**Hand-over note: noodle-shop visit**

The customer runs noodle shops with open kitchens. Knife-cut noodles are shaved by hand from a block of dough straight into the pot, and people who can do it are hard to find. They want a counter-top noodle-shaving robot that looks like a chef and works in view of the diners. We expect to sell 300 a year, as a middle-priced machine.

**Work**
- Dough block up to 5 kg, about 270 x 180 mm and 80 mm thick, shaved without the cook moving it.
- Noodles at least 250 mm long, up to 6 mm wide and 3 mm thick.
- At least 160 noodles a minute, adjustable down to 30. Stiff dough resists the blade with 30 N.
- Noodles leave at the front. The pot stands there, its rim no higher than the counter. Parts may overhang it.

**Place**
- Counter 750 mm deep with a wall behind; at most 1 m of its length, moving parts included. The extractor hood is 1,100 mm above the counter.
- Single-phase 220 V, 50 Hz, rated 230 W.
- Two people carry it, so 60 kg at most.

**Handling**
- Cooks will lean on the figure's hand (150 N) and press dough down on its support (200 N).
- Flour, steam and wet cloths every day. All clothing must come off for washing.
- Gaps around the drives in base and body must keep fingers safe to ISO 13854 and ISO 13857.
- The cook must reach a stop control without passing the blade.

The designer's answer:

**What one noodle asks for**

At 160 strokes a minute a stroke lasts 0.375 s. In that time the blade must cross 270 mm of dough against 30 N, return, and find fresh dough up to 6 mm to the side. After each pass over the block it must also go up to 3 mm deeper. That makes three motions: a fast stroke, a quick side step and a slow feed.

**A wiping forearm, a stepping board, a sinking torso**

A blade on a straight slide would need at least 270 mm of guide over open dough, with its grease above the food. I swing the forearm about the elbow instead, like a windscreen wiper, in a plane sloping 24° down to the pot. The blade runs 432 mm from the elbow and swings 30° each way. Its arc over a 270 mm block is 2 x 432 x asin(135/432) = 275 mm. Only the right arm works; the left sleeve is empty.

Stepping the figure sideways would mean accelerating about 25 kg. Board, carriage and dough come to about 11.5 kg, so the board steps. A lift under the board would add to that mass, so the torso sinks instead, once a layer.

**The crank in the shoulder**

A motor at the elbow would need 30 N x 0.432 m = 13 N m and would reverse over five times a second. A crank lets the motor run one way. The 30 mm crank drives a 60 mm rocker, which gives the 30° each way and halves the torque to 6.5 N m.

A 180 W gearmotor at 1,400 rpm and 7.5:1 gives a rated 7.4 N m (1.23 x 7.5 x 0.81, rounded down) at 187 strokes a minute. A 120 W motor would give 4.9 N m, too little for stiff dough. An inverter turns it down to 20 strokes. The motor is 280 mm long and lies across the torso.

Crank and rocker turn in planes square to each other, so the rod has self-aligning ends. At the rocker it tilts about 6° of the 13° allowed.

**The elbow and the hand that gets leaned on**

The forearm is 16 x 16 x 2 mm stainless tube. A welded plug fills its root up to 90 mm from the elbow. With 150 N at 388 mm, the moment where the plug ends is 150 x 298 = 45 N m. On a section modulus of about 440 mm³ that is 101 MPa, half the yield of 304.

The elbow carries 150 x 0.388 = 58 N m on two 6202 bearings 23 mm apart. That is 2.5 kN each, against a static rating of about 3.7 kN. The 15 mm C45 pin sees 58,200/331 = 176 MPa and yields at 305.

**A blade that returns in its own groove**

The blade is a 20 x 1 mm strip of hardenable 420 stainless, bent to a square channel 6 mm wide outside, where it cuts. A round scoop of 10 mm inside radius, honed from inside, would cut at 11 mm radius and make a 3 mm thick noodle 6/2 + √(11² - 8²) = 10.5 mm wide. The 30 N act about 17 mm below its clamped tang and twist the strip to 3 x 30 x 17/20 = 77 MPa. The board stands still through cut and return, so the scoop rides back in its groove on a relieved heel. Its sole lies 15 mm below the cuff, which therefore passes 12 mm above uncut dough with a 3 mm layer.

**Stepping 6 mm while the blade is clear**

The blade is past the block's upper end for over 84° of crank, or at least 0.075 s at top speed. At 5 m/s² and 160 mm/s a 6 mm step takes 0.070 s. Moving the mass takes 11.5 x 5 = 58 N, and spinning up rotor and screw an estimated 100 N more, against 220 N from a stepper on a ball screw of 10 mm lead. A 4 mm lead would ask 2,400 rpm of the stepper; this one asks 960.

Two 16 mm rails stand 100 mm apart. A cook's 200 N on the board's low corner tips the carriage with 48 N m forward and 29 N m sideways. With the dough's weight that is about 600 N on the worst ball bush, rated 770 N. The most loaded plate is the 5 mm board support: 200 x 216 = 43 N m at its front studs gives 85 MPa, under half its yield.

**Lowering the figure**

The torso rides on four 20 mm pillars with bushes 80 mm long. A hand leaned on at the low end of its swing is 495 mm ahead of the pillars' centre and tips the torso with 150 x 0.495 = 74 N m. If 50 mm of each bush works, that is 370 N a bush, against 1,400 N.

The Tr16 x 4 screw lifts about 250 N; its drive is rated 330 N, with a peak of 660 N. It holds without a brake as long as thread friction stays above 0.09. Greased bronze has about 0.1, so a test under the stroke's shaking must show whether it needs one. The 100 mm of lift puts the blade between 6 and 97 mm above the board.

**Fingers, flour and water**

One wide slot in the deck would let a hand in. The board therefore stands on two 4 mm plates that run edgewise through 8 mm slits, and the blocks that hold them pass 29 mm below the slits' top, where ISO 13857 asks for 20 mm. With the carriage on its stop, 25 mm stay free at each slit end. A belting strip keeps flour out, and a partition with a sponge seal separates this bay from the electrics.

At the waist a 150 mm collar surrounds the lift. The torso's hem guard still overlaps it by 14 mm at the upper stop; the gap round the collar, 5 mm at its widest, calls for 10 mm. Curbs welded round the slot and the waist opening keep a spill on the deck out.

**Sheet, plate and cloth at 300 a year**

This volume does not pay for press tools. Cabinet and shells are laser-cut 304, folded or rolled. The chassis is 6 mm mild steel with the lift's eight seats milled in one set-up, so that pillars and screw stay parallel. The frame is welded 5 mm plate. Motors, screws, bushes, bearings and the electrics, except the controller board, are bought. The head is rotationally moulded vinyl, the hand self-skinning foam, and the clothes are fabric.

**Wiring, building and service**

Power supply, inverter and contactor sit on a drawer in the rear wall, with no mains terminal under an opening in the deck, and it pulls out with its leads on. Two slack loops feed the torso through plugs on the lift plate; the forearm has no wires.

Posts and partition go on the chassis first, then traverse, lift, cabinet, keypad and drawer. The wired torso frame follows, then elbow and crank, shells, head, jacket, board, forearm and blade. The front panel opens the traverse for cleaning.

**Check against the brief**

- Block of 5 kg, 270 x 180 x 80 mm: met for size, with 225 mm of traverse and 97 mm under the blade. About 6 mm of dough stays uncut. Stickiness alone may not hold the block on the slope against some 50 N, so four ribs across the board are there to keep it from sliding into the pot. They are 2.5 mm high, below the 6 - 3 x cos 24° = 3.3 mm that the blade keeps on the lift's lower stop; whether such low ribs hold the dough is to be tested.
- Noodles: met for thickness, 3 mm, and width, 6 mm: the channel is as wide where it cuts as the board's step at full rate. Whether the noodle slips through the 4 mm inside is to be tested in dough. Length, 275 mm, is met only where the blade crosses the whole block: its arc bows by 432 - √(432² - 135²) = 22 mm, so a straight-sided block gives short pieces along both sides. The customer must be asked whether cooks can mould it to the arc.
- Rate: 20 to 187 a minute by calculation. The forearm's inertia adds to the cutting torque early in the stroke; to be tested against the motor's 11 N m peak.
- Noodles leave at the front: met; the board's low end is 150 mm ahead of the cabinet, its underside nearly 120 mm above the counter.
- Counter length: met, about 875 mm from the right elbow's sleeve to the belting at its far stop. The blade's guard must stay within the 125 mm left.
- Counter depth: met, about 645 mm from cabinet front to hat. The drawer and its cord need about 340 mm behind the cabinet, where 310 mm are left, so the machine must be turned for electrical service.
- Hood: met, about 980 mm with the torso raised.
- 60 kg: missed; the estimate is 66 kg. Chassis and lift plate must be aluminium, which saves about 8 kg; their stiffness has to be worked out. The plate needs steel let in for the lift's two limit switches, which see aluminium at less than half their 5 mm range. The 2 kg left won't cover the blade's guard, as a square metre of 3 mm polycarbonate weighs 3.6 kg: it must lift off and be carried separately. The rest is to be weighed.
- Single-phase 220 V: met; the inverter makes the motor's three phases.
- 230 W: to be tested. Cutting itself averages 30 x 0.275 x 187/60 = 26 W. The 24 V side can take 3.5 x 24 + 2 = 86 W, brake and fan 44 W, which leaves 100 W for motor and losses; if that is too little, the steppers' current at rest must come down.
- 150 N and 200 N: met in tube, pin, bearings and board support; the frame's welds are to be tested. Leaning on the hand while the torso rises would ask 250 + 150 = 400 N of the lift, past its rated 330 N but within its peak of 660 N; the blade's guard will keep hands away while it moves. With the arm stopped in mid-stroke, a lean can push it downhill: 150 x sin 24° x 0.388 = 24 N m at the elbow, or 24/(7.5 x 2) = 1.6 N m at the motor's brake. A brake of 0.5 N m would hold only 0.5 x 7.5 x 2 = 7.5 N m at the elbow. The motor is ordered with one of 2 N m, which leaves a quarter in hand, and with a gear that bears the 2 x 7.5 = 15 N m this brake can put on it.
- Flour, steam and wet cloths: to be tested. The base is curbed and drained, but its rear panel and floor have open cooling slots, as has the torso's back. These need washable filters, and the heat behind them has to be measured.
- Washing: met; the jacket opens at the front and down the right side, the hat slips off, and the oversleeve pulls off once the blade is out.
- Finger gaps: met at the slits and at the waist as drawn, but not with the play of assembly. On the lift's lower hard stop the shell's hem keeps 25.7 mm to the 2.8 mm screw heads on the collar's foot, where ISO 13854 asks for 25 mm; a hem 5 mm longer would leave only 20.7 mm. Play in the screw holes, 0.5 mm at the cabinet and 0.25 mm at the shell, can use up the 0.7 mm; the cabinet can also shift 1.5 mm sideways, where the slit ends have just 25 mm and the waist's 5 mm gap would grow to 6.5 mm, which calls for 20 mm of overlap. Hem and hem guard must end 1 mm higher, the slits must run 3 mm further each way, and shims must centre the cabinet on the chassis. The swinging blade itself is unguarded, the main weakness left. It needs a clear guard that stops the motors when opened and takes in the elbow, where only cloth covers lever and rod, its noodle outlet laid out to ISO 13857; whether the noodles fly clear through it is to be tested.
- Stop control: met. It is on the rear face behind the keypad, reached round the figure's left side. That is a weak place for it: hidden from the front, and some 440 mm behind the cabinet's front. A second button must stand at the front, on the outside of the blade's guard at the figure's left.
- Middle price: not costed; quotes and the customer's price limit are still to be got.

The model below doesn't have the guard, the second button, the corrected finger gaps, the filters or the aluminium chassis and lift plate yet. Guard, button and finger gaps hold up the first machine; weight, the series.

design.py (build123d, millimetres) builds the pieces and their assembly, and ends with product, the parts list, where each made piece names the folder of its shop programs. Its other words: bodies: what moves as one, the first standing still; joins: how the copies of a body hold; joints: a tree, each at 0 in the pose drawn; holds_by: the pair that keeps a setting, or hand, or load; stops: copies that meet at the end of a range; loops: pins that close a linkage; couples: gears, screws, belts and cables; cables: drawn only; order: each copy with the way it comes from, and how far; show: about six seconds of the product at work; slings: cloth or cord fast to two bodies; carries: the load of its use; yearly: how many are made in a year; spec: the ratings, loads, sizes and flows of such a product; drives: what moves each axis; tools: tool points with their payload; unit: two parts of one bought reducer or screw. Part 1 of 5:

FILE: design.py
"""Noodle-shaving chef robot: a crank-driven forearm shaves dough off a sloping board; the board creeps sideways and the torso drops layer by layer."""
import math
from bisect import bisect
from functools import cache
from itertools import accumulate

from build123d import *


# ---------------------------------------------------------------- main sizes (+x is the robot's left, -y its front)
CAB_W, CAB_D, DECK_Z, CAB_T = 520, 436, 160, 1.5
FOOT_H, CHASSIS_T = 25, 6
FLOOR_Z = FOOT_H + CHASSIS_T
BODY_X = -76  # middle plane of the figure
SLOPE = 24  # of the board and of the plane that the forearm swings in
ELBOW_AT = (-310, -192, 255)  # on the swing axis, at the middle of the forearm tube
ELBOW = Location(ELBOW_AT, (SLOPE, 0, 0))  # x along the forearm, y up the upper arm, z along the swing axis
UPPER_ARM, CRANK_Z = 376, 13  # the crank axis, from the elbow
# The traverse carries the board's whole width under the blade, so that no ridge of a 300 x 200 loaf is left under the wrist
LIFT_RANGE, TRAVERSE_RANGE, OVERRUN = (0, 100), (-50, 175), 3  # the hard stops lie OVERRUN past the limit switches

# ---------------------------------------------------------------- figure
CLOTH, TAPE = 0.8, 0.5
TORSO_HALF, SHELL_T = 159, 1
SHELL_PATH = [(52, 193), (52, 539, 88), (252, 539, 74), (224.4, 193)]  # outside of the torso shell, y and z, with corner radii; on the lower stop its hem keeps 25.7 to the waist screws
JACKET_HALF, SHOULDER_X, HEM_Z, SEAM = 164, 136, 193, 2  # it lies on the steel shell from SHOULDER_X outward; their hems are level
PANEL_HALF, UNDERLAP_X = 85, 75  # chest and back are flat-cut panels, with a seam to each shaped side
JACKET_END = [(48, 110, 40), (48, 540, 92), (256.5, 540, 78), (221.5, 110, 40)]  # the jacket at the shoulders' ends
JACKET_MID = [(48, 110, 40), (48, 554, 100), (264, 554, 70), (221.5, 110, 40)]  # and round the neck
JACKET_FOLDS = [((-160, 50, 445), (-128, 48, 335), 5, 8), ((-150, 48, 400), (-140, 48, 270), 4, 8), ((-158, 62, 500), (-112, 92, 540), 3, 8), ((-160, 100, 536), (-105, 135, 553), 3, 9),
                ((150, 48, 420), (140, 48, 215), 3, 10), ((150, 75, 515), (105, 110, 546), 2, 10), ((-134, 250, 430), (-122, 232, 215), 4, 12), ((134, 250, 430), (122, 232, 215), 4, 12)]
ARMHOLE_D, NECKHOLE_D = 172, 120
NECK_AT = (BODY_X, 178, 545)
COLLAR_R, COLLAR_Y, COLLAR_TOP, COLLAR_GAP = 70, 182, 578, 14
PIPING_W, PIPING_X, PIPING_Y = 7, -84, 86  # the flap's edge: from the middle plane, and where it turns across the chest
BUTTON_D, BUTTON_X, BUTTON_Z, BUTTONHOLE = 23, 59, (312, 412, 514), (25, 4.4)
STUB_D, STUB_L, STUB_AT, STUB_T = 60, 30, (190, 436), 0.8  # left shoulder stub
ARM_X, ARM_START, ARM_TOP, ARM_R = (-85, 61), 58, 67, 90  # steel cover of the upper arm
ARM_RISE, ARM_DROP, ARM_BLEND = 30, 5, 60  # its top climbs to the shoulder, its underside falls to it
SLEEVE_X, SLEEVE_EASE, SLEEVE_END = (-89, 66.5), 5, 56
UNDERARM_Z = -42  # the sleeve's two seams; the inner one opens, from the elbow into the armhole
SLEEVE_FOLDS = [((-60, 90, 72), (20, 125, 72), 1.5, 8), ((10, 80, 72), (55, 170, 72), 1.5, 8), ((-70, 235, 74), (50, 270, 82), 2.5, 14), ((-50, 150, -58), (50, 260, -66), 6, 18), ((-60, 260, -66), (40, 340, -72), 5, 16)]
# rows of a cloth or skin: place along it, from and to across, from and to high, roundness of the corners (1 is an ellipse)
ELBOW_ROWS = [(-70, 12, 30, 0, 16, 1), (-69, -12, 50, -16, 32, 0.95), (-64, -36, 64, -31, 45, 0.8), (-55, -58, 67.6, -41, 55, 0.6), (-38, -79, 67.6, -49, 65, 0.5), (-10, -92, 67.6, -55, 73, 0.42),
              (20, -94, 67.6, -57, 75, 0.28), (48, -91, 67.6, -56, 73.5, 0.17), (72, -90, 67.6, -56, 73, 0.16)]
ELBOW_FOLDS = [((20, -66, 40), (60, 10, 74), 9, 8), ((-5, 45, 74), (50, 5, 74), 6, 7), ((-15, 25, 74), (35, -15, 72), -4, 8), ((-20, -62, 25), (35, -70, 5), 7, 9), ((-92, 20, 50), (-60, -50, -10), 4, 9),
               ((-70, 45, 73), (-55, -20, 68), 3, 7), ((-40, 40, -57), (40, -35, -48), 6, 10)]
OVERSLEEVE_TOP, ELBOW_MOUTH, MOUTH_X = 64, (-58, 54, -42, 58), 69
WRIST, HAND_X, CUFF_X = (-26, 18, -16, 30), 198, (206, 234)
FOREARM_ROWS = [(MOUTH_X, *ELBOW_MOUTH, 1), (72, *ELBOW_MOUTH, 1), (92, -50, 46, -44, 52, 1), (112, -58, 42, -42, 50, 1), (136, -70, 42, -40, 48, 0.95), (160, -62, 36, -27, 44, 0.95), (180, -46, 26, -19, 39, 1),
                (197, -30, 21, -18, 33, 1), (204, -26.8, 18.8, -16.8, 30.8, 1), (CUFF_X[0], -26.8, 18.8, -16.8, 30.8, 1)]
FOREARM_FOLDS = [((82, -42, 34), (150, 36, 30), 5, 9), ((118, -60, 25), (150, -64, -5), 3, 9), ((140, -52, 30), (172, -18, 42), 5, 7), ((160, -50, 22), (194, -30, 22), 4, 6), ((166, -5, 42), (196, 0, 34), 3, 5),
                 ((170, 22, 26), (196, 15, 20), 3, 5), ((90, -40, -20), (170, 0, -28), 4, 10)]
GATHER_PITCH, GATHER_DEEP = 29, 9  # the bunched cloth is over 200 long on either side, where the swing draws it out to 185
LEFT_ROWS = [(250, -14, 14, 116, 156, 1), (252, -36, 36, 92, 182, 0.9), (262, -54, 54, 78, 202, 0.8), (286, -61, 61, 72, 222, 0.7), (320, -60, 60, 106, 234, 0.7), (365, -60, 60, 134, 240, 0.65),
             (412, -68, 68, 132, 243, 0.55), (450, -70, 70, 138, 240, 0.5), (472, -68, 68, 156, 228, 0.6), (483, -56, 56, 174, 212, 0.8), (486, -32, 32, 186, 202, 1)]  # the empty sleeve, tucked up
LEFT_FOLDS = [((68, 158, 436), (68, 218, 464), 6, 8), ((67, 150, 432), (61, 192, 340), 9, 8), ((68, 180, 432), (62, 210, 375), -6, 9), ((56, 98, 278), (60, 186, 345), 9, 8), ((58, 132, 268), (58, 210, 325), -8, 8),
              ((56, 156, 262), (55, 224, 316), 7, 8), ((30, 134, 382), (60, 160, 356), -8, 9), ((16, 92, 308), (56, 138, 324), 6, 7), ((65, 226, 450), (55, 230, 345), 5, 9)]
PALM_SLOT_X = 244  # from here the forearm tube lies in an open groove
PALM_ROWS = [(HAND_X, *WRIST, 1), (236, *WRIST, 1), (258, -31, 19, -13, 33, 0.95), (282, -33, 19, -7, 35, 0.9), (305, -35, 17, 4, 36, 0.85), (318, -33, 14, 14, 34, 0.9), (324, -22, 4, 22, 29, 1)]
FINGERS = [[(292, 6, 24, 9), (318, 8, 27, 9.5), (345, 11, 25, 8), (366, 12, 17, 6.8)], [(292, -6, 25, 9), (320, -6, 28, 9.5), (349, -4, 26, 8), (371, -1, 17, 6.8)],
           [(292, -17, 23, 9), (318, -19, 25, 9), (345, -18, 21, 7.8), (366, -16, 11, 6.5)], [(286, -23, 16, 8), (310, -28, 17, 8), (332, -29, 13, 7), (350, -27, 6, 6)],
           [(244, 2, 12, 10), (268, 15, 14, 12), (294, 24, 15, 9), (317, 25, 12, 7)]]  # x, y, z and radius at each knuckle; the thumb last
NECK_R = 54
# the head's rows: height of a slice at the face and at the nape, half width, face, nape, fullness of the face
HEAD_ROWS = [(-4, -4, NECK_R, -NECK_R, NECK_R, 2), (24, 19, NECK_R, -NECK_R, NECK_R, 2), (40, 30, 55, -55, 56, 2), (47, 35, 57, -71, 57, 1.8), (58, 40, 62, -80, 58, 1.8), (76, 47, 69, -82, 62, 1.9), (96, 54, 76, -82, 69, 2),
             (124, 64, 84, -80, 80, 2.2), (152, 73, 90, -78, 89, 2.25), (176, 82, 95, -80, 96, 2), (193.5, 99.5, 95, -71, 105.5, 2), (220, 136, 84, -46, 116, 2), (234, 172, 58, -8, 104, 2), (231, 208, 20, 30, 72, 2)]
FACE = [((0, 163, 2, 8), (0, 125, 18, 9.5)), ((12, 119, 8, 6.5), (14, 119, 8, 6.5)), ((28, 154, -7, 12), (54, 154, -4, 12)), ((38, 153, 4.5, 9), (48, 153, 4, 9)), ((14, 168, 1, 6), (56, 168, 1.5, 6)),
        ((46, 122, 3.5, 22), (50, 122, 3.5, 22)), ((0, 97, 5.5, 5.5), (25, 93, 1.5, 4)), ((0, 84.5, 5.8, 5.5), (20, 87.5, 2, 4)), ((0, 91, -2.4, 2.2), (28, 91, -2, 2.2)), ((0, 75, -2, 5), (12, 75, -1.5, 5)),
        ((0, 60, 4, 13), (6, 60, 4, 13)), ((0, 106, 2, 8), (10, 104, 1.5, 8))]  # nose, nostril, eye socket, lid, brow, cheek, lips, mouth, dimple, chin, upper lip: x, z, height, width at each end
EAR = [((22, 106, 8, 8), (15, 80, 8, 6)), ((9, 108, 3.5, 6), (15, 111, 3.5, 6))]  # y, z, height, width at each end
HEAD_WALL = 2.5
EYE_AT, EYE_TURN, EYE, IRIS_D = (42, -68, 153), 21, (36, 13), 14
HAT = Location(NECK_AT) * Location((0, 8, 129), (-28, 0, 0))
BAND_H, STRIPE_H = 56, 10
BAND_ROWS = [(0, -95.7, 95.7, -100.6, 100.6), (BAND_H - STRIPE_H, -108, 108, -116, 124), (BAND_H, -108, 108, -116, 124)]
CROWN_ROWS = [(50, -108, 108, -116, 124, 1), (58, -108, 108, -116, 124, 1), (78, -115, 115, -129, 146, 1), (108, -121, 121, -138, 178, 1), (140, -118, 118, -138, 184, 1), (165, -100, 100, -122, 146, 1),
              (177, -60, 60, -78, 74, 1), (179, -14, 14, -24, 8, 1)]
PLEATS, PLEAT_H, PLEAT_LEAN = 11, 6.5, 9

# ---------------------------------------------------------------- threads
PITCH = {3: 0.5, 4: 0.7, 5: 0.8, 6: 1, 8: 1.25, 10: 1.5, 12: 1.75}
TAP_DRILL = {3: 2.5, 4: 3.3, 5: 4.2, 6: 5, 8: 6.8, 10: 8.5}
CLEAR = {3: 3.4, 4: 4.5, 5: 5.5, 6: 6.6, 8: 9, 10: 11}

# ---------------------------------------------------------------- cabinet
POST, POST_T, POST_H, POST_HOLE, SIDE_HOLE, POST_Z = 40, 4, 124, 25, 15, (44, 146)  # corner angles; the cabinet's screws in the end and the side walls, and their heights
POST_FOOT, POST_FOOT_HOLE, FLOAT_HOLE, CHASSIS_GAP = 22, 15, 8, 1.5  # posts and backings float in wide holes, so that they find the walls
WALL_HOLE = 6
POST_AT = (CAB_W / 2 - CAB_T, CAB_D / 2 - CAB_T)
FEET = [(s * x, y) for s in (-1, 1) for x, y in ((205, -190), (215, 180))]  # the rear pair's nuts stand clear of the drawer
HANDLE_AT, HANDLE, HANDLE_HOLES, BAIL_AT, BAIL = (68, 132), (104, 40), (47.5, 12), (8, 7), (40, 40)  # y and z on the side walls; plate; screws; hinge; half width and drop
BACKING, BACKING_SCREW = (112, 121), 35  # takes a handle's load down to the chassis
WAIST, WAIST_H, WAIST_FOOT, WAIST_SCREW = (306, 140), 150, 22, (120, 11)
DECK_PATCH, CORNER_TRIM, TRIM_PLAY = 27, (32, 18), 1  # width of the plate beside the collar; legs of the angles over the rear corners
WAIST_OPENING, CURB_H = (274, 132), 15
FRONT_RETURN, FRONT_PLAY = 40, 0.25  # the front panel wraps the corners
FRONT_WINDOW, WINDOW_Z = (400, 96), 93  # behind it
REAR_PANEL, REAR_WINDOW, REAR_X, REAR_SCREW, REAR_Y = (230, 122), (196, 96), -82, (107, 51), CAB_D / 2 + CAB_T  # service cover, and the opening behind it
STEPPER_COVER, STEPPER_WINDOW, STEPPER_COVER_AT, STEPPER_COVER_SCREW = (84, 92), (70, 62), (-131, 75), (24, 39)  # the same in the right wall
PANEL_STUD_AT, WALL_STUD_AT = (-4, 70), (-204, 100)  # earth studs
PARTITION_Y, PARTITION_GAP, PARTITION_SCREW, SHEET_FOOT, SHEET_FOOT_HOLE = -50, 2, 190, 16, 10  # shuts the electrics off from the deck's slot
PARTITION_SEAL, SEAL_SQUEEZE, FLOOR_SQUEEZE = (10, 6), 1, 1.5  # width and thickness of the sponge strip; walls, deck and floor press in a third of what stands free of the partition
GROMMET, GROMMET_AT = (8, 5), [(-240, 74), (-105, 140), (220, 140)]  # hole and bore; x and z for the stepper's and the two limit switches' leads
REAR_VENTS, REAR_VENTS_AT, BACK_VENTS, BACK_VENTS_Z = (60, 4, 12, 12), (-100, 100), (60, 6, 14, 10), (356, 424)  # length, width, number and pitch of the slots
FLOOR_VENTS, FLOOR_VENTS_AT, SLIT_DRAINS, PARTITION_DRAINS = (14, 6, 5, 16), [(42, 76), (220, 4)], (70, 8, 4, 80), (60, 6, 6, 70)  # the same in the chassis
SWITCH_CUT, CLINCH_D = (28.5, 22), 5.4
PLUG_AT = Location((160, 392, 0), (0, 0, -14))

# ---------------------------------------------------------------- keypad
GASKET_T, GASKET_SEAT, GASKET_ROOM, PANEL_RIM = 3, 2, 0.5, 1.5  # as cut, as squeezed, and its room to spread inside the bezel's rim
OVERLAY_T, SPACER_T, FILM_INSET = 0.2, 0.3, 1.5
PANEL_AT, PANEL, PANEL_CUT = (174, 120, DECK_Z + GASKET_SEAT), (116, 156, 6), (96, 136)
PANEL_SCREWS = [(s * x, s * y) for s in (-1, 1) for x, y in ((52, -60), (52, 0), (52, 60), (0, 72))]
PCB, PCB_DROP = (94, 134, 1.6), 8
PCB_HOLES = [(-43, -63), (43, -63), (-43, 63), (43, 63), (-43, 19), (43, 19), (20, 19)]
LCD_AT, LCD, LCD_WINDOW, LCD_PINS = (-14, -22), (50, 70, 5), (44, 60), (-36, -22)
RADIO_AT, RADIO = (-37, 4), (1.2, 30, 14)
KEY = 13
ORANGE_KEYS, RED_KEYS, GREEN_KEYS = [(-31, 41), (-13, 58), (-13, 24), (5, 41)], [(5, 58)], [(5, 24)]
DARK_KEYS = [(-31, 58), (31, 50), *[(x, y) for x in (23, 39) for y in (-50, -33, -16, 1)]]
KEYS = ORANGE_KEYS + RED_KEYS + GREEN_KEYS + DARK_KEYS
KEY_FIELDS = [((0, 41), (88, 58)), ((31, -26), (40, 74))]  # middle and size of the two fields in which the overlay is not stuck down

# ---------------------------------------------------------------- electrics, on a drawer that pulls out of the rear wall; every unit on the mains stands under unbroken deck
DRAWER_X, DRAWER_W, DRAWER_FRONT, DRAWER_LEG = 128, 150, -32, 9.5
DRAWER_Z = FLOOR_Z + DRAWER_LEG
DRAWER_FACE, DRAWER_NOTCH, DRAWER_SCREW = (186, 150), (154, 141), (85, 41)  # width and top of the face, and of the wall's notch behind it
DRAWER_PIN, DRAWER_PIN_AT = (6, 10), (DRAWER_X, -25)  # the shoulder screw that its front end slides under
SWITCH_AT, FUSE_AT, GLAND_AT, STOP_AT = (72, 122), (104, 122), (150, 62), (180, 102)  # x and z on the face; the stop button is right behind the keypad
DRAWER_STUDS = [(124, 58), (104, 58), (84, 58)]  # earth: the cord alone; the chassis; supply and speed controller
SUPPLY_AT, SUPPLY, SUPPLY_HOLES = (91, 46.5), (129, 97, 30), (-40, 34)  # it stands on its edge
DRIVER_AT, DRIVER, DRIVER_HOLES = [(148, 82), (148, 142)], (96, 56, 33), 43
SPEED_AT, SPEED, SPEED_HOLES = (145, 16), (106, 68, 70), 48
CONTACTOR_AT, CONTACTOR, CONTACTOR_HOLES = (75, 156), (50, 34, 42), 30
EARTH_AT = [((41, 150), 270), ((10, 204), 180), ((-166, 204), 180)]  # on the chassis: drawer, rear panel, cabinet
CLIP_AT, CLIP_LEADS, CLIP_POST = [((18, 24), 180), ((-215.5, 85), 0)], (8, 3), 60  # where the slack loops of the motor's and the crank switch's leads begin
SENSOR, SENSOR_HOLES, SENSOR_GAP, SENSOR_PLUG = (30, 18, 10), 9, 5, (8, 12)

# ---------------------------------------------------------------- the screw drive that lift and traverse share; z runs along the screw from the housing's face
STEPPER, STEPPER_HOLES, STEPPER_PILOT, STEPPER_OUTLET = 56.4, 47.14, 38.1, (12, 8, 8)  # NEMA 23 flange, and the outlet of its lead
HOUSING_D, HOUSING_L, HOUSING_PCD, HOUSING_LIP, HOUSING_WINDOW = 78, 79, 56, 4, 25
FIXED_BEARING, FREE_BEARING, PIVOT_BEARING = (12, 28, 8), (10, 26, 8), (15, 35, 11)  # 6001, 6000 and 6202: bore, outside, width
JOURNAL_SPACER, COUPLING, COUPLING_Z = 6, (25, 30), -72
SCREW_D, NUT_D, NUT_PLAY, SEAT_DEEP = 16, 28, 0.6, 3  # either nut finds its screw's axis before it is tightened

# ---------------------------------------------------------------- traverse
SLOT_Y, SCREW_Z, RAIL_Z, RAIL_Y, RAIL_D = -133, 74, 80, 50, 16
CARRIAGE_X, CARRIAGE, BLOCK_X, BLOCK, BLOCK_HOLES, BLOCK_H = -5, (104, 150, 6), 30, (44, 50, 38.5), (17, 18), 19
END_X = (CARRIAGE_X - BLOCK_X - BLOCK[0] / 2 + TRAVERSE_RANGE[0] - OVERRUN, CARRIAGE_X + BLOCK_X + BLOCK[0] / 2 + TRAVERSE_RANGE[1] + OVERRUN)
END_PLATE, END_SCREW, END_SENSOR_Z = (132, 84, 10), 45, 102
CARRIAGE_Z = RAIL_Z + BLOCK_H
BALL_LEAD, BALL_L, BALL_NUT, BALL_HOLES = 10, END_X[1] - END_X[0] + 15, (48, 10, 57), (38, (0, 180, 225, 315))  # flange diameter and thickness, length
NUT_BRACKET, NUT_BRACKET_SCREW = (48, 49, 15), 15
UPRIGHT, UPRIGHT_PLAY, UPRIGHT_STEP = (72, 4), 0.3, 1  # two plates that run edgewise through the deck
UPRIGHT_BLOCK, UPRIGHT_BLOCK_R, UPRIGHT_X, UPRIGHT_SCREW, CROSS_SCREW_Z = (12, 40, 30), 2, 28, 12, 23
UPRIGHT_Y = (UPRIGHT_BLOCK[1] + UPRIGHT[1]) / 2
FINGER_GAP = 25  # ISO 13854; left at each end of the slot with the carriage on its hard stop
SLOT_X = [CARRIAGE_X + end + s * (UPRIGHT[0] / 2 + OVERRUN + FINGER_GAP) for end, s in zip(TRAVERSE_RANGE, (-1, 1))]
SLOT_W, SLOT_CURB_T, SLOT_CURB_LAP, SLIT = 56, 4, 8, 8  # ISO 13857 asks for 20 between a slit of 8 and what crushes; the carriage runs 59 under it
SLOT_COVER, SLOT_COVER_X, SLOT_COVER_CLIP, SLOT_COVER_Z = (80, 2), (-305, 292), (22, 8), DECK_Z + SLOT_CURB_T  # its corners are clipped

# ---------------------------------------------------------------- board, in the arm's frame
BOARD_AT, BOARD, BOARD_R = (158, -5, -38), (240, 416, 15), 310  # top face, midway between the horns of the hollow edge
BOARD_RIB, BOARD_RIBS = (200, 8, 2.5), (60, 4)  # size, pitch and number; on the lift's lower stop the blade keeps 3.3 to the board
TRAY_T, TRAY_PLAY, TRAY_TAB = 1.5, 0.6, 24
SUPPORT_AT, SUPPORT, CATCH_AT = (310, 0), (138, 230, 5), (365, 90)
TRAY_Z = BOARD_AT[2] - BOARD[2] - TRAY_T
SUPPORT_Z = TRAY_Z - SUPPORT[2]
SADDLE_T, SADDLE_GAP, JACK_L, JACK_X, JACK_Y, JACK_RIM = 5, 10, 30, 52, (-28, 70), 12  # three studs level the support on the saddle
SADDLE_Z = SUPPORT_Z - SADDLE_GAP - SADDLE_T
SADDLE_AT = (CARRIAGE_X - ELBOW_AT[0], (SLOT_Y - ELBOW_AT[1] + SADDLE_Z * math.sin(math.radians(SLOPE))) / math.cos(math.radians(SLOPE)))  # midway between the uprights
JACKS = [(-JACK_X, JACK_Y[0]), (JACK_X, JACK_Y[0]), (0, JACK_Y[1])]

# ---------------------------------------------------------------- lift
LIFT_Y, PILLAR_AT, PILLAR_D = 126, (85, 36), 20
BRIDGE_Z, BRIDGE, BRIDGE_POST_D, BRIDGE_SCREW, BRIDGE_SENSOR = 169, (100, 100, 6), 14, (40, 40), 38
LIFT_LEAD, LIFT_L, LIFT_NUT, LIFT_NUT_PCD = 4, 150, (46, 12, 34), 37
LIFT_PLATE, LIFT_BUSH, LIFT_BUSH_PCD = (268, 126, 10), (32, 80, 54, 8), 43  # bush: outside, length, flange diameter and thickness
LIFT_PLATE_Z = BRIDGE_Z + BRIDGE[2] + OVERRUN + LIFT_NUT[1]
TOP_Z, TOP_T, TOP_SENSOR_X = LIFT_PLATE_Z - LIFT_NUT[1] + LIFT_NUT[2] + LIFT_RANGE[1] + OVERRUN, 10, 40
MOTOR_SOCKET_X, SWITCH_SOCKET_X, TOP_LEAD_X = 106, -112, 70  # on the lift plate: the torso's two sockets, and the way of the top limit switch's lead
MOTOR_CONNECTOR, SWITCH_CONNECTOR = (20, 24, 18, 25, 56), (12, 14, 8, 12.5, 43)  # the socket's thread in the plate, its flats and its thread for the plug; the plug's diameter and length

# ---------------------------------------------------------------- torso frame
FRAME_T, FRAME_TOP, FRAME_SCREWS = 5, 526, (-36, -16, 16, 36)
RECESS, RECESS_LEAD, RECESS_RELIEF, TONGUE, TONGUE_TAPER, FRAME_PLAY = 96, 1, 4, 95.4, (3, 8), 0.6  # each leg's tongue drops into a recess in the lift plate's end
FRAME_HALF, FRAME_SEAT = LIFT_PLATE[0] / 2 - 1, LIFT_PLATE_Z + LIFT_PLATE[2]
FRAME_SIDE = [(63, FRAME_SEAT), (189, FRAME_SEAT), (189, 315), (216, 326), (216, 470), (208, 500), (208, FRAME_TOP), (112, FRAME_TOP), (112, 505), (63, 465)]
STANDOFFS, STANDOFF_L, COVER_STANDOFF_L = [(76, 325), (202, 335), (74, 395)], 25, 20
NECK_POST_D, NECK_FLANGE, NECK_PILOT, NECK_POST_SCREW, NECK_PLUG = 30, 54, 20, 20, 18
TORSO_EARTH_AT = (140, 345)
HEM_GUARD, HEM_GUARD_Z, HEM_GAP, HEM_SCREW = 314, (193, 213), 4, (110, 205)  # its length, its foot and top, its gap to the collar, x and z of its screws
HEM_VENTS, HEM_VENTS_Y = (36, 4, 7, 44), (5.5, 13)

# ---------------------------------------------------------------- crank drive, in the arm's frame
MOTOR_X, MOTOR, MOTOR_PCD, MOTOR_OFFSET, MOTOR_SHAFT, MOTOR_PILOT = -3, (90, 65, 215), 104, 18, (15, 38), 34  # 90 mm gearmotor flange
SHAFT_SHOULDER, SHAFT_THREAD, WHEEL_CAP = (20, 10), 14, (22, 4)  # the cap draws the wheel on to the shoulder
MOTOR_Z = CRANK_Z + MOTOR_OFFSET
BRACKET, CRANK_SENSOR = (110, 92), 32
CRANK, ROCKER, CRANK_POSE = 30, 60, 91  # a 1 to 2 crank and rocker: 30 degrees each way
WHEEL, WHEEL_HUB, KEY_SIZE = (90, 12), (38, 16.5), (5, 20)
WHEEL_L = WHEEL[1] + WHEEL_HUB[1]
ROD_END, ROD_END_BALL, ROD_SPACER, ROD_D, ROD_THREAD = (26, 10.5, 43, 20), (19.05, 14), (14, 10.5), 12, (26, 16)  # eye, its width, shank, thread; thread cut and screwed in
CRANK_EYE = 30  # of the ball-bearing rod end on the crank pin
WHEEL_X = MOTOR_X - SHAFT_SHOULDER[1] - WHEEL_L
CRANK_BALL = (WHEEL_X - ROD_SPACER[1] - ROD_END_BALL[1] / 2, UPPER_ARM + CRANK * math.cos(math.radians(CRANK_POSE)), CRANK_Z + CRANK * math.sin(math.radians(CRANK_POSE)))
LEVER_Z, LEVER_BOSS, LEVER_ARM, LEVER_LIP, PIVOT_SPACER = (-18, 5, 24), 48, (66, 30), 3, 12  # underside, top of the arms, top of the boss
ROCKER_BALL = (-ROCKER, 0, LEVER_Z[1] + ROD_SPACER[1] + ROD_END_BALL[1] / 2)
ROD_L = math.dist(CRANK_BALL, ROCKER_BALL)
BEARING_Z = [LEVER_Z[0] + LEVER_LIP + k * (PIVOT_BEARING[2] + PIVOT_SPACER) for k in range(3)]  # the two bearings, then the strut
STRUT_T, STRUT_LUGS, ARM_PANEL_T, COVER_SCREWS = 15, (92, 200), 2, [(10, 104), (24, 250)]
ARM_PANEL_START = 78  # the forearm stays more than FINGER_GAP from this edge
PIN_HEAD, PIN_THREAD = (20, 9), 20

# ---------------------------------------------------------------- forearm and blade
FOREARM, FOREARM_WALL, FOREARM_X, FOREARM_SCREWS, FOREARM_PLUG = 16, 2, (30, 402), (38, 58), 60
HAND_CHANNEL = FOREARM + 0.1
INSERT_W, INSERT_R, INSERT_LEAD = 11.5, 1.5, 1  # plug and clamp pass the tube's inside corners and the scatter of its bore
BLADE_BOLT_X, BLADE_BOLT_L, BLADE_CLAMP, BLADE_NOSE = 388, 25, (26, 11), 14  # length and height of the clamp's tongue in the tube, and length of its nose
BLADE_T, KEEPER_T, BLADE_SCREW_Y, BLADE_THREAD = 1, 1.5, 5, 10
TANG_Z, BLADE_W, BLADE_BEVEL = -15, 20, 15
SCOOP_X, SCOOP_W, SCOOP_R, SCOOP_TIP, BLADE_SOLE = 432, 6, 1, -24, -32  # width outside, inside radius of its corners, height of its free end; the sole lies 15 below the cuff
BLADE_HEEL = (3, 0.4)  # length and rise of the relief behind the scoop, on which it rides back through its groove


# ================================================================ modelling helpers
LOW = (Align.CENTER, Align.CENTER, Align.MIN)
HIGH = (Align.CENTER, Align.CENTER, Align.MAX)


def polar(radius, *angles):
    return [(radius * math.cos(math.radians(a)), radius * math.sin(math.radians(a))) for a in angles]


def grid(x, y):
    return [(a * x, b * y) for a in (-1, 1) for b in (-1, 1)]


def outline(corners, grow=0.0):
    """A face through corners (x, y) or (x, y, radius), its edges moved outward by grow."""
    points = [Vector(*c[:2]) for c in corners]
    hand = math.copysign(1, sum(a.cross(b).Z for a, b in zip(points, points[1:] + points[:1])))
    ends = []
    for k, corner in enumerate(corners):
        a, b = (points[k] - points[k - 1]).normalized(), (points[(k + 1) % len(points)] - points[k]).normalized()
        turn = math.atan2(a.cross(b).Z, a.dot(b))
        at = points[k] + (a + b).normalized().cross(Vector(0, 0, hand)) * (grow / math.cos(turn / 2))
        radius = corner[2] + grow * hand * math.copysign(1, turn) if len(corner) > 2 else 0
        back = radius * math.tan(abs(turn) / 2)
        ends.append((at - a * back, a, at + b * back))
    edges = []
    for (start, way, end), following in zip(ends, ends[1:] + ends[:1]):
        if (end - start).length > 1e-6:
            edges.append(Edge.make_tangent_arc(start, way, end))
        edges.append(Edge.make_line(end, following[0]))
    face = Face(Wire(edges))
    return face if face.normal_at().Z > 0 else -face


def strip(path, t):
    """The section of a bent sheet that lies to the right of path; a corner's radius is that on the path's side, else the inside radius is t."""
    points = [Vector(*c[:2]) for c in path]
    ways = [(b - a).normalized() for a, b in zip(points, points[1:])]
    near, far = [], []
    for corner, point, a, b in zip(path, points, ways[:1] + ways, ways + ways[-1:]):
        turn = math.atan2(a.cross(b).Z, a.dot(b))
        other = point + (a + b).normalized().cross(Vector(0, 0, t / math.cos(turn / 2)))
        radius = corner[2] if len(corner) > 2 else t if turn > 0 else 2 * t
        near.append((point.X, point.Y, radius) if abs(turn) > 1e-6 else (point.X, point.Y))
        far.append((other.X, other.Y, radius + math.copysign(t, turn)) if abs(turn) > 1e-6 else (other.X, other.Y))
    return outline(near + far[::-1])


def facing(point, way):
    """A place whose z axis points that way: a screw's head, a hole's mouth."""
    return Location(Plane(point, z_dir=way))


def tapped(d, depth):
    """A blind tapped hole from z = 0 down: the thread, three pitches more of the tap drill, and the drill's point."""
    core, floor = TAP_DRILL[d] / 2, depth + 3 * PITCH[d]
    return turned([(0, 0), (d / 2, 0), (d / 2, -depth), (core, -depth), (core, -floor), (0, -floor - 0.6 * core)])


def turned(profile):
    """The solid of revolution about z of a profile (radius, z)."""
    with BuildPart(mode=Mode.PRIVATE) as part:
        with BuildSketch(Plane.XZ):
            Polygon(*profile, align=None)
        revolve(axis=Axis.Z)
    return part.part


def bush(outside, bore, length, edge=0.3):
    r, s = outside / 2, bore / 2
    return turned([(s + edge, 0), (r - edge, 0), (r, edge), (r, length - edge), (r - edge, length), (s + edge, length), (s, length - edge), (s, edge)] if edge else [(s, 0), (r, 0), (r, length), (s, length)])


def flange(a, b, height, t):
    """A wall bent up, at a radius of one thickness, along the edge a to b of a sheet that lies on z = 0 to the left of that edge."""
    a, b = Vector(*a), Vector(*b)
    along = (b - a).normalized()
    with BuildPart(mode=Mode.PRIVATE) as wall:
        with BuildSketch(Plane(b, x_dir=along.cross(Vector(0, 0, 1)), z_dir=-along)):
            with Locations((0, 2 * t)):
                Circle(2 * t)
                Circle(t, mode=Mode.SUBTRACT)
            Rectangle(2 * t, 2 * t, align=Align.MIN, mode=Mode.INTERSECT)
            with Locations((t, 2 * t)):
                Rectangle(t, height - 2 * t, align=Align.MIN)
        extrude(amount=(b - a).length)
    return wall.part


def eased(rows, count):
    """Rows at even steps, on curves that pass through the given ones and never overshoot them."""
    steps = [math.hypot(b[0] - a[0], max(abs(v - u) for u, v in zip(a[1:], b[1:]))) for a, b in zip(rows, rows[1:])]
    rates = [[(v - u) / h for u, v in zip(a, b)] for a, b, h in zip(rows, rows[1:], steps)]
    slopes = [rates[0], *([2 * p * q / (p + q) if p * q > 0 else 0 for p, q in zip(a, b)] for a, b in zip(rates, rates[1:])), rates[-1]]
    run, out = [0, *accumulate(steps)], []
    for i in range(count):
        s = i * run[-1] / (count - 1)
        k = min(bisect(run, s), len(steps)) - 1
        t, h = (s - run[k]) / steps[k], steps[k]
        out.append([(1 + 2 * t) * (1 - t) ** 2 * a + t * (1 - t) ** 2 * h * p + t * t * (3 - 2 * t) * b + t * t * (t - 1) * h * q for a, b, p, q in zip(rows[k], rows[k + 1], slopes[k], slopes[k + 1])])
    return out


def oval(a0, a1, b0, b1, roundness, count):
    """Points at even steps round a rectangle with elliptic corners."""
    a, b, fine = (a1 - a0) / 2, (b1 - b0) / 2, []
    for quarter, (p, q) in enumerate([(1, 1), (-1, 1), (-1, -1), (1, -1)]):
        fine += [(a0 + a + a * (p * (1 - roundness) + roundness * c), b0 + b + b * (q * (1 - roundness) + roundness * s)) for c, s in polar(1, *(90 * quarter + 2 * k for k in range(46)))]
    fine = [(a1, b0 + b), *fine, (a1, b0 + b)]
    run, points = [0, *accumulate(math.dist(p, q) for p, q in zip(fine, fine[1:]))], []
    for k in range(count):
        i = bisect(run, s := run[-1] * k / count) - 1
        points.append([u + (v - u) * (s - run[i]) / (run[i + 1] - run[i]) for u, v in zip(fine[i], fine[i + 1])])
    return points


def tube_rings(rows, axis, slices, count):
    """Slices across the axis (0, 1 or 2) through rows."""
    return [[Vector(*p[:axis], row[0], *p[axis:]) for p in oval(*row[1:], count)] for row in eased(rows, slices)]


def pillow_rings(profile, x0, x1, edge, slices):
    """Slices of a cushion from x0 to x1, with flat sides and rounded edges; profile(x) gives its points, anticlockwise."""
    def ring(x, inset):
        points = profile(x)
        ways = [(points[(k + 1) % len(points)] - points[k - 1]).normalized() for k in range(len(points))]
        return [Vector(x, p.X - w.Y * inset, p.Y + w.X * inset) for p, w in zip(points, ways)]

    def side(x, way):
        return [ring(x + way * edge * (1 - c), edge * (1 - s)) for c, s in polar(1, 0, 22.5, 45, 67.5, 90)]

    middle = [ring((x0 + x1) / 2 - c * ((x1 - x0) / 2 - edge), 0) for c, _ in polar(1, *(15 + 150 * k / (slices - 1) for k in range(slices)))]
    return side(x0, 1) + middle + side(x1, -1)[::-1]


def spaced(face, count):
    """Points at even steps round a face, anticlockwise, from the start of its outer wire."""
    wire = face.outer_wire()
    points = wire.positions([k / count for k in range(count)])
    if sum(a.cross(b).Z for a, b in zip(points, points[1:] + points[:1])) < 0:
        points = points[:1] + points[:0:-1]
    return points


def outward(rings):
    """The outward normal at each point of the slices."""
    last, count = len(rings) - 1, len(rings[0])
    normals = [[(ring[(k + 1) % count] - ring[k - 1]).cross((rings[min(i + 1, last)][k] - ring[k]).normalized() + (ring[k] - rings[i - 1][k]).normalized() if 0 < i < last
                                                           else rings[min(i + 1, last)][k] - rings[max(i - 1, 0)][k]).normalized() for k in range(count)] for i, ring in enumerate(rings)]
    middle = rings[last // 2]
    centre = sum(middle, Vector()) / count
    hand = math.copysign(1, sum(n.dot(p - centre) for n, p in zip(normals[last // 2], middle)))
    return [[n * hand for n in row] for row in normals]


def ridge(point, a, b):
    """How far along the line a to b a point lies (0 to 1), and how far from it."""
    t = min(max(sum((p - u) * (v - u) for p, u, v in zip(point, a, b)) / math.dist(a, b) ** 2, 0), 1)
    return t, math.dist(point, [u + (v - u) * t for u, v in zip(a, b)])


def folded(rings, folds, calm=lambda point: 1):
    """The slices with folds (from, to, height, width) raised on them; calm(point) fades them where the cloth is held."""
    def rise(point, normal):
        total = 0
        for a, b, height, width in folds:
            t, far = ridge(point, a, b)
            if far < 35:  # measured along the cloth, so that a fold follows the curve under it
                depth = sum((u + (v - u) * t - p) * n for p, u, v, n in zip(point, a, b, normal))
                total += height * (0.4 + 0.6 * math.sin(math.pi * t)) * math.exp(-(far ** 2 - 0.85 * depth ** 2) / width ** 2) * min(1, (35 - far) / 10)
        return total * calm(point)

    return [[p + n * (rise(tuple(p), tuple(n)) if 0 < i < len(rings) - 1 else 0) for p, n in zip(*pair)] for i, pair in enumerate(zip(rings, outward(rings)))]


def fade(value, start, end):
    t = min(max((value - start) / (end - start), 0), 1)
    return t * t * (3 - 2 * t)


def sunk(rings, normals, depth):
    """The slices moved in against their normals; the two end slices stay flat."""
    moved = [[p - n * depth for p, n in zip(*pair)] for pair in zip(rings, normals)]
    for i in (0, -1):
        across = (rings[i][len(rings[i]) // 3] - rings[i][0]).cross(rings[i][2 * len(rings[i]) // 3] - rings[i][0]).normalized()
        level = sum(p.dot(across) for p in moved[i]) / len(moved[i])
        moved[i] = [p + across * (level - p.dot(across)) for p in moved[i]]
    return moved


def lofted(rings, inset=0.0, seamed=False):
    """The smooth solid through the slices, or the room that lies inset under its skin; seamed, the skin is in two halves."""
    def section(ring):
        if not seamed:
            return Wire([Edge.make_spline(ring, periodic=True, parameters=list(range(len(ring) + 1)))])
        half = len(ring) // 2
        ways = [(ring[k + 1] - ring[k - 1]) / 2 for k in (0, half)]
        return Wire([Edge.make_spline(points, ends, parameters=list(range(half + 1)), scale=False) for points, ends in ((ring[:half + 1], ways), (ring[half:] + ring[:1], ways[::-1]))])

    if inset:
        rings = sunk(rings, outward(rings), inset)
    return Solid.make_loft([section(ring) for ring in rings])


def keep_between(plane, start=None, end=None):
    """Trims the part being built to what lies between two offsets of a plane."""
    if start is not None:
        split(bisect_by=plane.offset(start), keep=Keep.TOP)
    if end is not None:
        split(bisect_by=plane.offset(end), keep=Keep.BOTTOM)


def in_arm(x, y, z):
    """A point of the arm's frame in the product's."""
    return tuple((ELBOW * Location((x, y, z))).position)


SHOULDER = in_arm(0, UPPER_ARM, CRANK_Z)[1:]
ACROSS_Y = Plane((0, 0, 0), x_dir=(0, 0, 1), z_dir=(0, 1, 0))


# ================================================================ cabinet
POSTS = [Location((x * POST_AT[0], y * POST_AT[1], FLOOR_Z), (0, 0, turn)) for x, y, turn in ((-1, -1, 0), (1, -1, 90), (1, 1, 180), (-1, 1, 270))]
BACKINGS = [Location((s * POST_AT[0], HANDLE_AT[0], FLOOR_Z), (0, 0, s * 90)) for s in (1, -1)]
FOOT_SCREWS = [tuple((at * Pos(x, POST_FOOT_HOLE)).position)[:2] for places, xs in ((POSTS, [POST_HOLE]), (BACKINGS, [-BACKING_SCREW, BACKING_SCREW])) for at in places for x in xs]
REAR_SCREWS = [(REAR_X + x, WINDOW_Z + z) for x, z in grid(*REAR_SCREW)]
DRAWER_SCREWS = [(DRAWER_X + x, WINDOW_Z + z) for x, z in grid(*DRAWER_SCREW)]
STEPPER_HATCH = Location(Plane((-CAB_W / 2, *STEPPER_COVER_AT), x_dir=(0, -1, 0), z_dir=(-1, 0, 0)))
HATCH_SCREWS = [STEPPER_HATCH * Pos(at) for at in grid(*STEPPER_COVER_SCREW)]
HANDLES = [Location(Plane((s * CAB_W / 2, *HANDLE_AT), x_dir=(0, s, 0), z_dir=(s, 0, 0))) for s in (1, -1)]
HANDLE_SCREWS = [handle * Pos(x, y) for handle in HANDLES for x, y in grid(*HANDLE_HOLES)]
WAIST_SCREWS = [Pos(BODY_X + x, LIFT_Y + y, DECK_Z) for x, y in grid(WAIST_SCREW[0], WAIST[1] / 2 + WAIST_SCREW[1])]
PILLARS = [(BODY_X + x, LIFT_Y + y) for x, y in grid(*PILLAR_AT)]
END_SCREWS = [(x, SLOT_Y + y) for x in (END_X[0] - END_PLATE[2] / 2, END_X[1] + END_PLATE[2] / 2) for y in (-END_SCREW, 0, END_SCREW)]
BRIDGE_SCREWS = [(BODY_X + x, LIFT_Y + y) for x, y in grid(*BRIDGE_SCREW)]
SUPPLY_SCREWS = [(SUPPLY_AT[0] - SUPPLY[2] / 2, SUPPLY_AT[1] + y) for y in SUPPLY_HOLES]
UNIT_SCREWS = [(at[0] + s * x, at[1] + s * y) for at, x, y in [*[(at, DRIVER_HOLES, 0) for at in DRIVER_AT], (SPEED_AT, SPEED_HOLES, 0), (CONTACTOR_AT, 0, CONTACTOR_HOLES)] for s in (-1, 1)]
SHEET_SCREWS = [(s * PARTITION_SCREW, PARTITION_Y - SHEET_FOOT_HOLE) for s in (-1, 0, 1)]
BEZEL_SCREWS = [(PANEL_AT[0] + x, PANEL_AT[1] + y) for x, y in PANEL_SCREWS]
SLOT_AT, SLOT_L = (sum(SLOT_X) / 2, SLOT_Y), SLOT_X[1] - SLOT_X[0]


def rear(at, y=REAR_Y):
    return Location(Plane((at[0], y, at[1]), x_dir=(1, 0, 0), z_dir=(0, 1, 0)))


def cabinet_screws(sheet=0, play=0):
    """Two in the front wall, two in the back and four in each side; sheet and play lift those that pass through the front panel or a corner trim."""
    ends = [facing((x, y * (CAB_D / 2 + sheet * (y < 0)), POST_Z[0]), (0, y, 0)) for y, x in grid(1, POST_AT[0] - POST_HOLE)]
    return ends + [facing((x * (CAB_W / 2 + sheet + play * (y < 0)), y, z), (x, 0, 0)) for x, y in grid(1, POST_AT[1] - SIDE_HOLE) for z in POST_Z]


CABINET_SCREWS = cabinet_screws(CAB_T, FRONT_PLAY)
CABINET_NUTS = WAIST_SCREWS + [rear(at, CAB_D / 2) for at in REAR_SCREWS + DRAWER_SCREWS] + HATCH_SCREWS


def vents(length, width, count, pitch, turn=90):
    with BuildSketch(mode=Mode.PRIVATE) as row:
        with GridLocations(pitch, 0, count, 1):
            SlotOverall(length, width, rotation=turn)
    return row.sketch


def footed(width, height, foot, t):
    """A plate that stands along x, its back on y = 0 and its foot bent toward +y."""
    with BuildPart(mode=Mode.PRIVATE) as plate:
        with BuildSketch(Plane.YZ):
            add(strip([(foot, 0), (0, 0), (0, height)], t))
        extrude(amount=width / 2, both=True)
    return plate.part


def make_chassis():
    """The seats of the lift's pillars and posts are milled in one set-up."""
    with BuildPart() as chassis:
        with BuildSketch():
            RectangleRounded(2 * (POST_AT[0] - CHASSIS_GAP), 2 * (POST_AT[1] - CHASSIS_GAP), 3)
            for d, points in ((8, FEET), (CLEAR[10], PILLARS), (CLEAR[5], END_SCREWS), (CLEAR[6], BRIDGE_SCREWS), (4, SHEET_SCREWS),
                              (5, [DRAWER_PIN_AT, *[at for at, _ in EARTH_AT]]), (CLEAR[4], [at for at, _ in CLIP_AT]), (FLOAT_HOLE, FOOT_SCREWS)):
                with Locations(*points):
                    Circle(d / 2, mode=Mode.SUBTRACT)
            with Locations((BODY_X, LIFT_Y)):  # the lift's stepper comes out downward; no finger passes beside it
                RectangleRounded(STEPPER + 1, STEPPER + 1, 2.5, mode=Mode.SUBTRACT)
                with Locations((0, -STEPPER / 2)):
                    RectangleRounded(STEPPER_OUTLET[0] + 2, STEPPER_OUTLET[1] + 2, 1, mode=Mode.SUBTRACT)
            with Locations(*[Location(at, 90) for at in FLOOR_VENTS_AT]):  # air for the supply and the speed controller
                add(vents(*FLOOR_VENTS), mode=Mode.SUBTRACT)
            with Locations(*[(SLOT_AT[0], SLOT_Y + s * UPRIGHT_Y) for s in (-1, 1)]):  # what drips through a slit falls straight out
                add(vents(*SLIT_DRAINS, turn=0), mode=Mode.SUBTRACT)
            with Locations((0, PARTITION_Y - SHEET_FOOT - PARTITION_DRAINS[1])):  # and what runs along the floor, before it reaches the partition
                add(vents(*PARTITION_DRAINS, turn=0), mode=Mode.SUBTRACT)
        extrude(amount=CHASSIS_T)
        for d, points in ((PILLAR_D, PILLARS), (BRIDGE_POST_D, BRIDGE_SCREWS)):
            with Locations(*[(*at, CHASSIS_T) for at in points]):
                Cylinder(d / 2 + 0.025, SEAT_DEEP, align=HIGH, mode=Mode.SUBTRACT)
    return chassis.part


def make_corner_post():
    """A bent angle on a tapped foot."""
    start, holes = 3 * POST_T, [(POST_HOLE, POST_Z[0]), *[(SIDE_HOLE, z) for z in POST_Z]]
    with BuildPart() as post:
        with BuildSketch(Plane.XY.offset(1)):
            add(strip([(POST, 0), (0, 0), (0, POST)], POST_T))
        extrude(amount=POST_H - 1)
        with Locations((2 * POST_T, 0)):  # room for the foot's bend, and its relief
            Box(POST, POST_T, 3 * POST_T, align=Align.MIN, mode=Mode.SUBTRACT)
        with Locations(((POST + start) / 2, 0)):
            add(footed(POST - start, 3 * POST_T, POST_FOOT, POST_T))
        with Locations(facing((POST_HOLE, POST_FOOT_HOLE, 0), (0, 0, 1)), *[facing((x * along, y * along, z - FLOOR_Z), (y, x, 0)) for x, y in ((1, 0), (0, 1)) for along, z in holes]):
            Cylinder(5 / 2, POST_T, align=LOW, mode=Mode.SUBTRACT)
    return post.part


def make_handle_backing():
    with BuildPart() as backing:
        add(footed(*BACKING, POST_FOOT, POST_T))
        with Locations(*[facing((x, 0, HANDLE_AT[1] - FLOOR_Z + z), (0, 1, 0)) for x, z in grid(*HANDLE_HOLES)]):
            Cylinder(4 / 2, POST_T, align=LOW, mode=Mode.SUBTRACT)
        with Locations(*[(s * BACKING_SCREW, POST_FOOT_HOLE) for s in (-1, 1)]):
            Cylinder(5 / 2, POST_T, align=LOW, mode=Mode.SUBTRACT)
    return backing.part

def make_cabinet():
    """Deck and four walls, folded from one blank."""
    x, y, height, walls = CAB_W / 2 - 2 * CAB_T, CAB_D / 2 - 2 * CAB_T, DECK_Z - FOOT_H, 2 * CAB_T + 2
    corners = [(-x, -y), (x, -y), (x, y), (-x, y)]
    with BuildPart() as cabinet:
        with Locations(Location((0, 0, DECK_Z), (180, 0, 0))):
            Box(2 * x, 2 * y, CAB_T, align=LOW)
            for a, b in zip(corners, corners[1:] + corners[:1]):
                add(flange(a, b, height, CAB_T))
        for s, width in ((-1, CAB_W - 2 * CAB_T), (1, CAB_W - 0.4)):  # below the bends the walls run on and close the corners
            with Locations((0, s * (CAB_D - CAB_T) / 2, FOOT_H)):
                Box(width, CAB_T, height - walls, align=LOW)
        with Locations(*[(s * (CAB_W - CAB_T) / 2, 0, FOOT_H) for s in (-1, 1)]):
            Box(CAB_T, CAB_D - 2 * CAB_T - 0.4, height - walls, align=LOW)
        with BuildSketch(Plane.XY.offset(DECK_Z)):
            with Locations((BODY_X, LIFT_Y)):
                RectangleRounded(*WAIST_OPENING, 4)
            with Locations(SLOT_AT):  # under the slot's curb
                RectangleRounded(SLOT_L, SLOT_W, 3)
            with Locations(PANEL_AT[:2]):
                RectangleRounded(*PANEL_CUT, 1)
            with Locations(*BEZEL_SCREWS):
                Circle(CLEAR[3] / 2)
        extrude(amount=-CAB_T, mode=Mode.SUBTRACT)
        for d, places in ((WALL_HOLE, cabinet_screws() + HANDLE_SCREWS), (CLINCH_D, CABINET_NUTS), (5, [rear(WALL_STUD_AT, CAB_D / 2)])):
            with Locations(*places):
                Cylinder(d / 2, CAB_T, align=HIGH, mode=Mode.SUBTRACT)
        with BuildSketch(Plane.XZ.offset(-CAB_D / 2)):
            with Locations((REAR_X, WINDOW_Z)):
                RectangleRounded(*REAR_WINDOW, 4)
            with Locations((DRAWER_X, 0)):
                RectangleRounded(DRAWER_NOTCH[0], 2 * DRAWER_NOTCH[1], 4)
        extrude(amount=CAB_T, mode=Mode.SUBTRACT)
        with BuildSketch(STEPPER_HATCH):
            RectangleRounded(*STEPPER_WINDOW, 2)
        extrude(amount=-CAB_T, mode=Mode.SUBTRACT)
        with BuildSketch(Plane.XZ.offset(CAB_D / 2)):
            with Locations((0, WINDOW_Z)):
                RectangleRounded(*FRONT_WINDOW, 4)
        extrude(amount=-CAB_T, mode=Mode.SUBTRACT)
    return cabinet.part


def make_front_panel():
    """With its six screws out, the traverse's screw, rails, switches and coupling lie open for cleaning and grease."""
    x, y = CAB_W / 2 + FRONT_PLAY + CAB_T, -CAB_D / 2 - CAB_T
    with BuildPart() as panel:
        with BuildSketch(Plane.XY.offset(FOOT_H)):
            add(strip([(x, y + FRONT_RETURN), (x, y), (-x, y), (-x, y + FRONT_RETURN)], CAB_T))
        extrude(amount=DECK_Z - FOOT_H - CAB_T)
        with Locations(*[at for at in CABINET_SCREWS if at.position.Y < 0]):
            Cylinder(WALL_HOLE / 2 + 0.5, CAB_T, align=HIGH, mode=Mode.SUBTRACT)
    return panel.part


def make_rear_panel():
    """With it off, the lift's coupling and the earth studs are in reach; only its own earth wire hangs on it."""
    with BuildPart() as panel:
        with BuildSketch(Plane.XZ):
            with Locations((REAR_X, WINDOW_Z)):
                RectangleRounded(*REAR_PANEL, 4)
            for d, points in ((CLEAR[4], REAR_SCREWS), (5, [PANEL_STUD_AT])):
                with Locations(*points):
                    Circle(d / 2, mode=Mode.SUBTRACT)
            with Locations(REAR_VENTS_AT):
                add(vents(*REAR_VENTS), mode=Mode.SUBTRACT)
        extrude(amount=CAB_T)
    return panel.part


def make_stepper_cover():
    """The traverse's stepper comes out through the wall behind it."""
    with BuildPart() as cover:
        with BuildSketch():
            RectangleRounded(*STEPPER_COVER, 4)
            with Locations(*grid(*STEPPER_COVER_SCREW)):
                Circle(CLEAR[4] / 2, mode=Mode.SUBTRACT)
        extrude(amount=CAB_T)
    return cover.part


def make_corner_trim():
    """Covers the seam of a rear corner, under the side wall's two screws; its origin is on the corner, midway between them."""
    (side, back), middle = CORNER_TRIM, sum(POST_Z) / 2
    with BuildPart() as trim:
        with BuildSketch():
            add(strip([(CAB_T - back, CAB_T + TRIM_PLAY), (CAB_T, CAB_T + TRIM_PLAY), (CAB_T, CAB_T - side)], CAB_T))
        extrude(amount=DECK_Z - CAB_T - middle, both=True)
        with Locations(*[facing((0, -CAB_T - SIDE_HOLE, z - middle), (1, 0, 0)) for z in POST_Z]):
            Cylinder(WALL_HOLE / 2, CAB_T, align=LOW, mode=Mode.SUBTRACT)
    return trim.part


def make_deck_patch():
    """Welded on the narrow strip of deck between the waist collar and the right wall."""
    with BuildPart() as patch:
        with BuildSketch():
            RectangleRounded(DECK_PATCH, WAIST[1], 1, align=(Align.MIN, Align.CENTER))
        extrude(amount=CAB_T)
    return patch.part


def make_electrics_drawer():
    """Carries every unit, and on its face cord, fuse, mains switch and stop button. With four screws out it pulls clear of the cabinet, its leads still on.
    Its legs keep the units off the floor."""
    t, half, back = CAB_T, DRAWER_W / 2 - 2 * CAB_T, REAR_Y - 2 * CAB_T
    neck, shoulder, under, slot = half - 2 * t, back - 4 * t, DRAWER_Z - t, DRAWER_PIN[0] + 0.5
    with BuildPart() as drawer:
        with BuildSketch(Plane((DRAWER_X, 0, under))):
            side = [(half, DRAWER_FRONT), (half, shoulder), (neck, shoulder), (neck, back)]
            Polygon(*side, *[(-x, y) for x, y in side[::-1]], align=None)
            with Locations((0, DRAWER_FRONT)):  # a slot with a flared mouth finds the shoulder screw
                SlotCenterToCenter(2 * (DRAWER_PIN_AT[1] - DRAWER_FRONT + 1), slot, rotation=90, mode=Mode.SUBTRACT)
                RegularPolygon(slot, 4, mode=Mode.SUBTRACT)
        extrude(amount=t)
        with Locations(Location((DRAWER_X, 0, DRAWER_Z), (0, 180, 0))):
            add(flange((half, DRAWER_FRONT), (half, shoulder), DRAWER_LEG, t))
            add(flange((-half, shoulder), (-half, DRAWER_FRONT), DRAWER_LEG, t))
        with Locations((DRAWER_X, 0, under)):
            add(flange((neck, back), (-neck, back), 4 * t, t))
        with BuildSketch(Plane.XZ.offset(-REAR_Y)):
            with Locations((DRAWER_X, DRAWER_FACE[1])):
                RectangleRounded(DRAWER_FACE[0], DRAWER_FACE[1] - under - 4 * t, 4, align=(Align.CENTER, Align.MAX))
            for d, points in ((12.5, [FUSE_AT]), (16.3, [GLAND_AT]), (22.3, [STOP_AT]), (5, DRAWER_STUDS), (CLEAR[4], DRAWER_SCREWS)):
                with Locations(*points):
                    Circle(d / 2, mode=Mode.SUBTRACT)
            with Locations(SWITCH_AT):
                Rectangle(*SWITCH_CUT, mode=Mode.SUBTRACT)
        extrude(amount=t)
        for d, points in ((CLINCH_D, UNIT_SCREWS), (CLEAR[3], SUPPLY_SCREWS)):
            with Locations(*[(*at, under) for at in points]):
                Cylinder(d / 2, t, align=LOW, mode=Mode.SUBTRACT)
    return drawer.part


def make_partition():
    """Runs from wall to wall and up to the deck: whatever passes the slot, hand or water, stays in the traverse's bay."""
    with BuildPart() as partition:
        with Locations(Location((0, PARTITION_Y, FLOOR_Z), (0, 0, 180))):
            add(footed(2 * (POST_AT[0] - PARTITION_GAP), DECK_Z - CAB_T - PARTITION_GAP - FLOOR_Z, SHEET_FOOT, CAB_T))
        with Locations(*[rear(at, PARTITION_Y) for at in GROMMET_AT]):
            Cylinder(GROMMET[0] / 2, CAB_T, align=HIGH, mode=Mode.SUBTRACT)
        with Locations(*[(*at, FLOOR_Z) for at in SHEET_SCREWS]):
            Cylinder(CLEAR[4] / 2, CAB_T, align=LOW, mode=Mode.SUBTRACT)
    return partition.part


def make_partition_seal():
    """Sponge strip, stuck round the partition's back."""
    width, height = 2 * (POST_AT[0] + SEAL_SQUEEZE), DECK_Z - CAB_T - FLOOR_Z + SEAL_SQUEEZE + FLOOR_SQUEEZE
    with BuildPart() as seal:
        with BuildSketch(Plane.XZ.offset(-PARTITION_Y)):
            with Locations((0, FLOOR_Z - FLOOR_SQUEEZE + height / 2)):
                RectangleRounded(width, height, CAB_T + SEAL_SQUEEZE)
                Rectangle(width - 2 * PARTITION_SEAL[0], height - 2 * PARTITION_SEAL[0], mode=Mode.SUBTRACT)
        extrude(amount=-PARTITION_SEAL[1])
    return seal.part


def make_slot_curb():
    """The traverse's fixed guard, welded tight over the deck's slot. No finger passes its two slits, a spill runs round its edge, and its middle rib roofs the ball screw."""
    with BuildPart() as curb:
        with BuildSketch():
            RectangleRounded(SLOT_L + 2 * SLOT_CURB_LAP, SLOT_W + 2 * SLOT_CURB_LAP, SLOT_CURB_LAP)
            with GridLocations(0, 2 * UPRIGHT_Y, 1, 2):
                SlotOverall(SLOT_L, SLIT, mode=Mode.SUBTRACT)
        extrude(amount=SLOT_CURB_T)
    return curb.part


def make_waist_curb():
    """Two halves are welded tight to the deck and to each other, all round the opening, so that a spill runs off the deck's edges."""
    x, y = WAIST_OPENING[0] / 2 + CAB_T, WAIST_OPENING[1] / 2 + CAB_T
    with BuildPart() as curb:
        with BuildSketch():
            add(strip([(x, 0), (x, -y), (-x, -y), (-x, 0)], CAB_T))
        extrude(amount=CURB_H)
    return curb.part


def make_waist_collar():
    """Half of the upstand that keeps flour and fingers out of the lift; it stands on the deck all round, outside the curb."""
    half, deep, t = WAIST[0] / 2, WAIST[1] / 2 - 0.2, CAB_T
    with BuildPart() as collar:
        with BuildSketch():
            add(strip([(-half, deep), (-half, 0), (half, 0), (half, deep)][::-1], t))
        extrude(amount=WAIST_H)
        Box(2 * (half - 3 * t), 2 * t, 4 * t, align=LOW, mode=Mode.SUBTRACT)  # the foot's bend, with a relief at each end
        with BuildSketch(Plane.YZ):
            add(strip([(-WAIST_FOOT, t), (0, t), (0, 4 * t)], t))
        extrude(amount=half - 4 * t, both=True)
        with Locations(*[(s * WAIST_SCREW[0], -WAIST_SCREW[1]) for s in (-1, 1)]):
            Hole(CLEAR[4] / 2)
    return collar.part
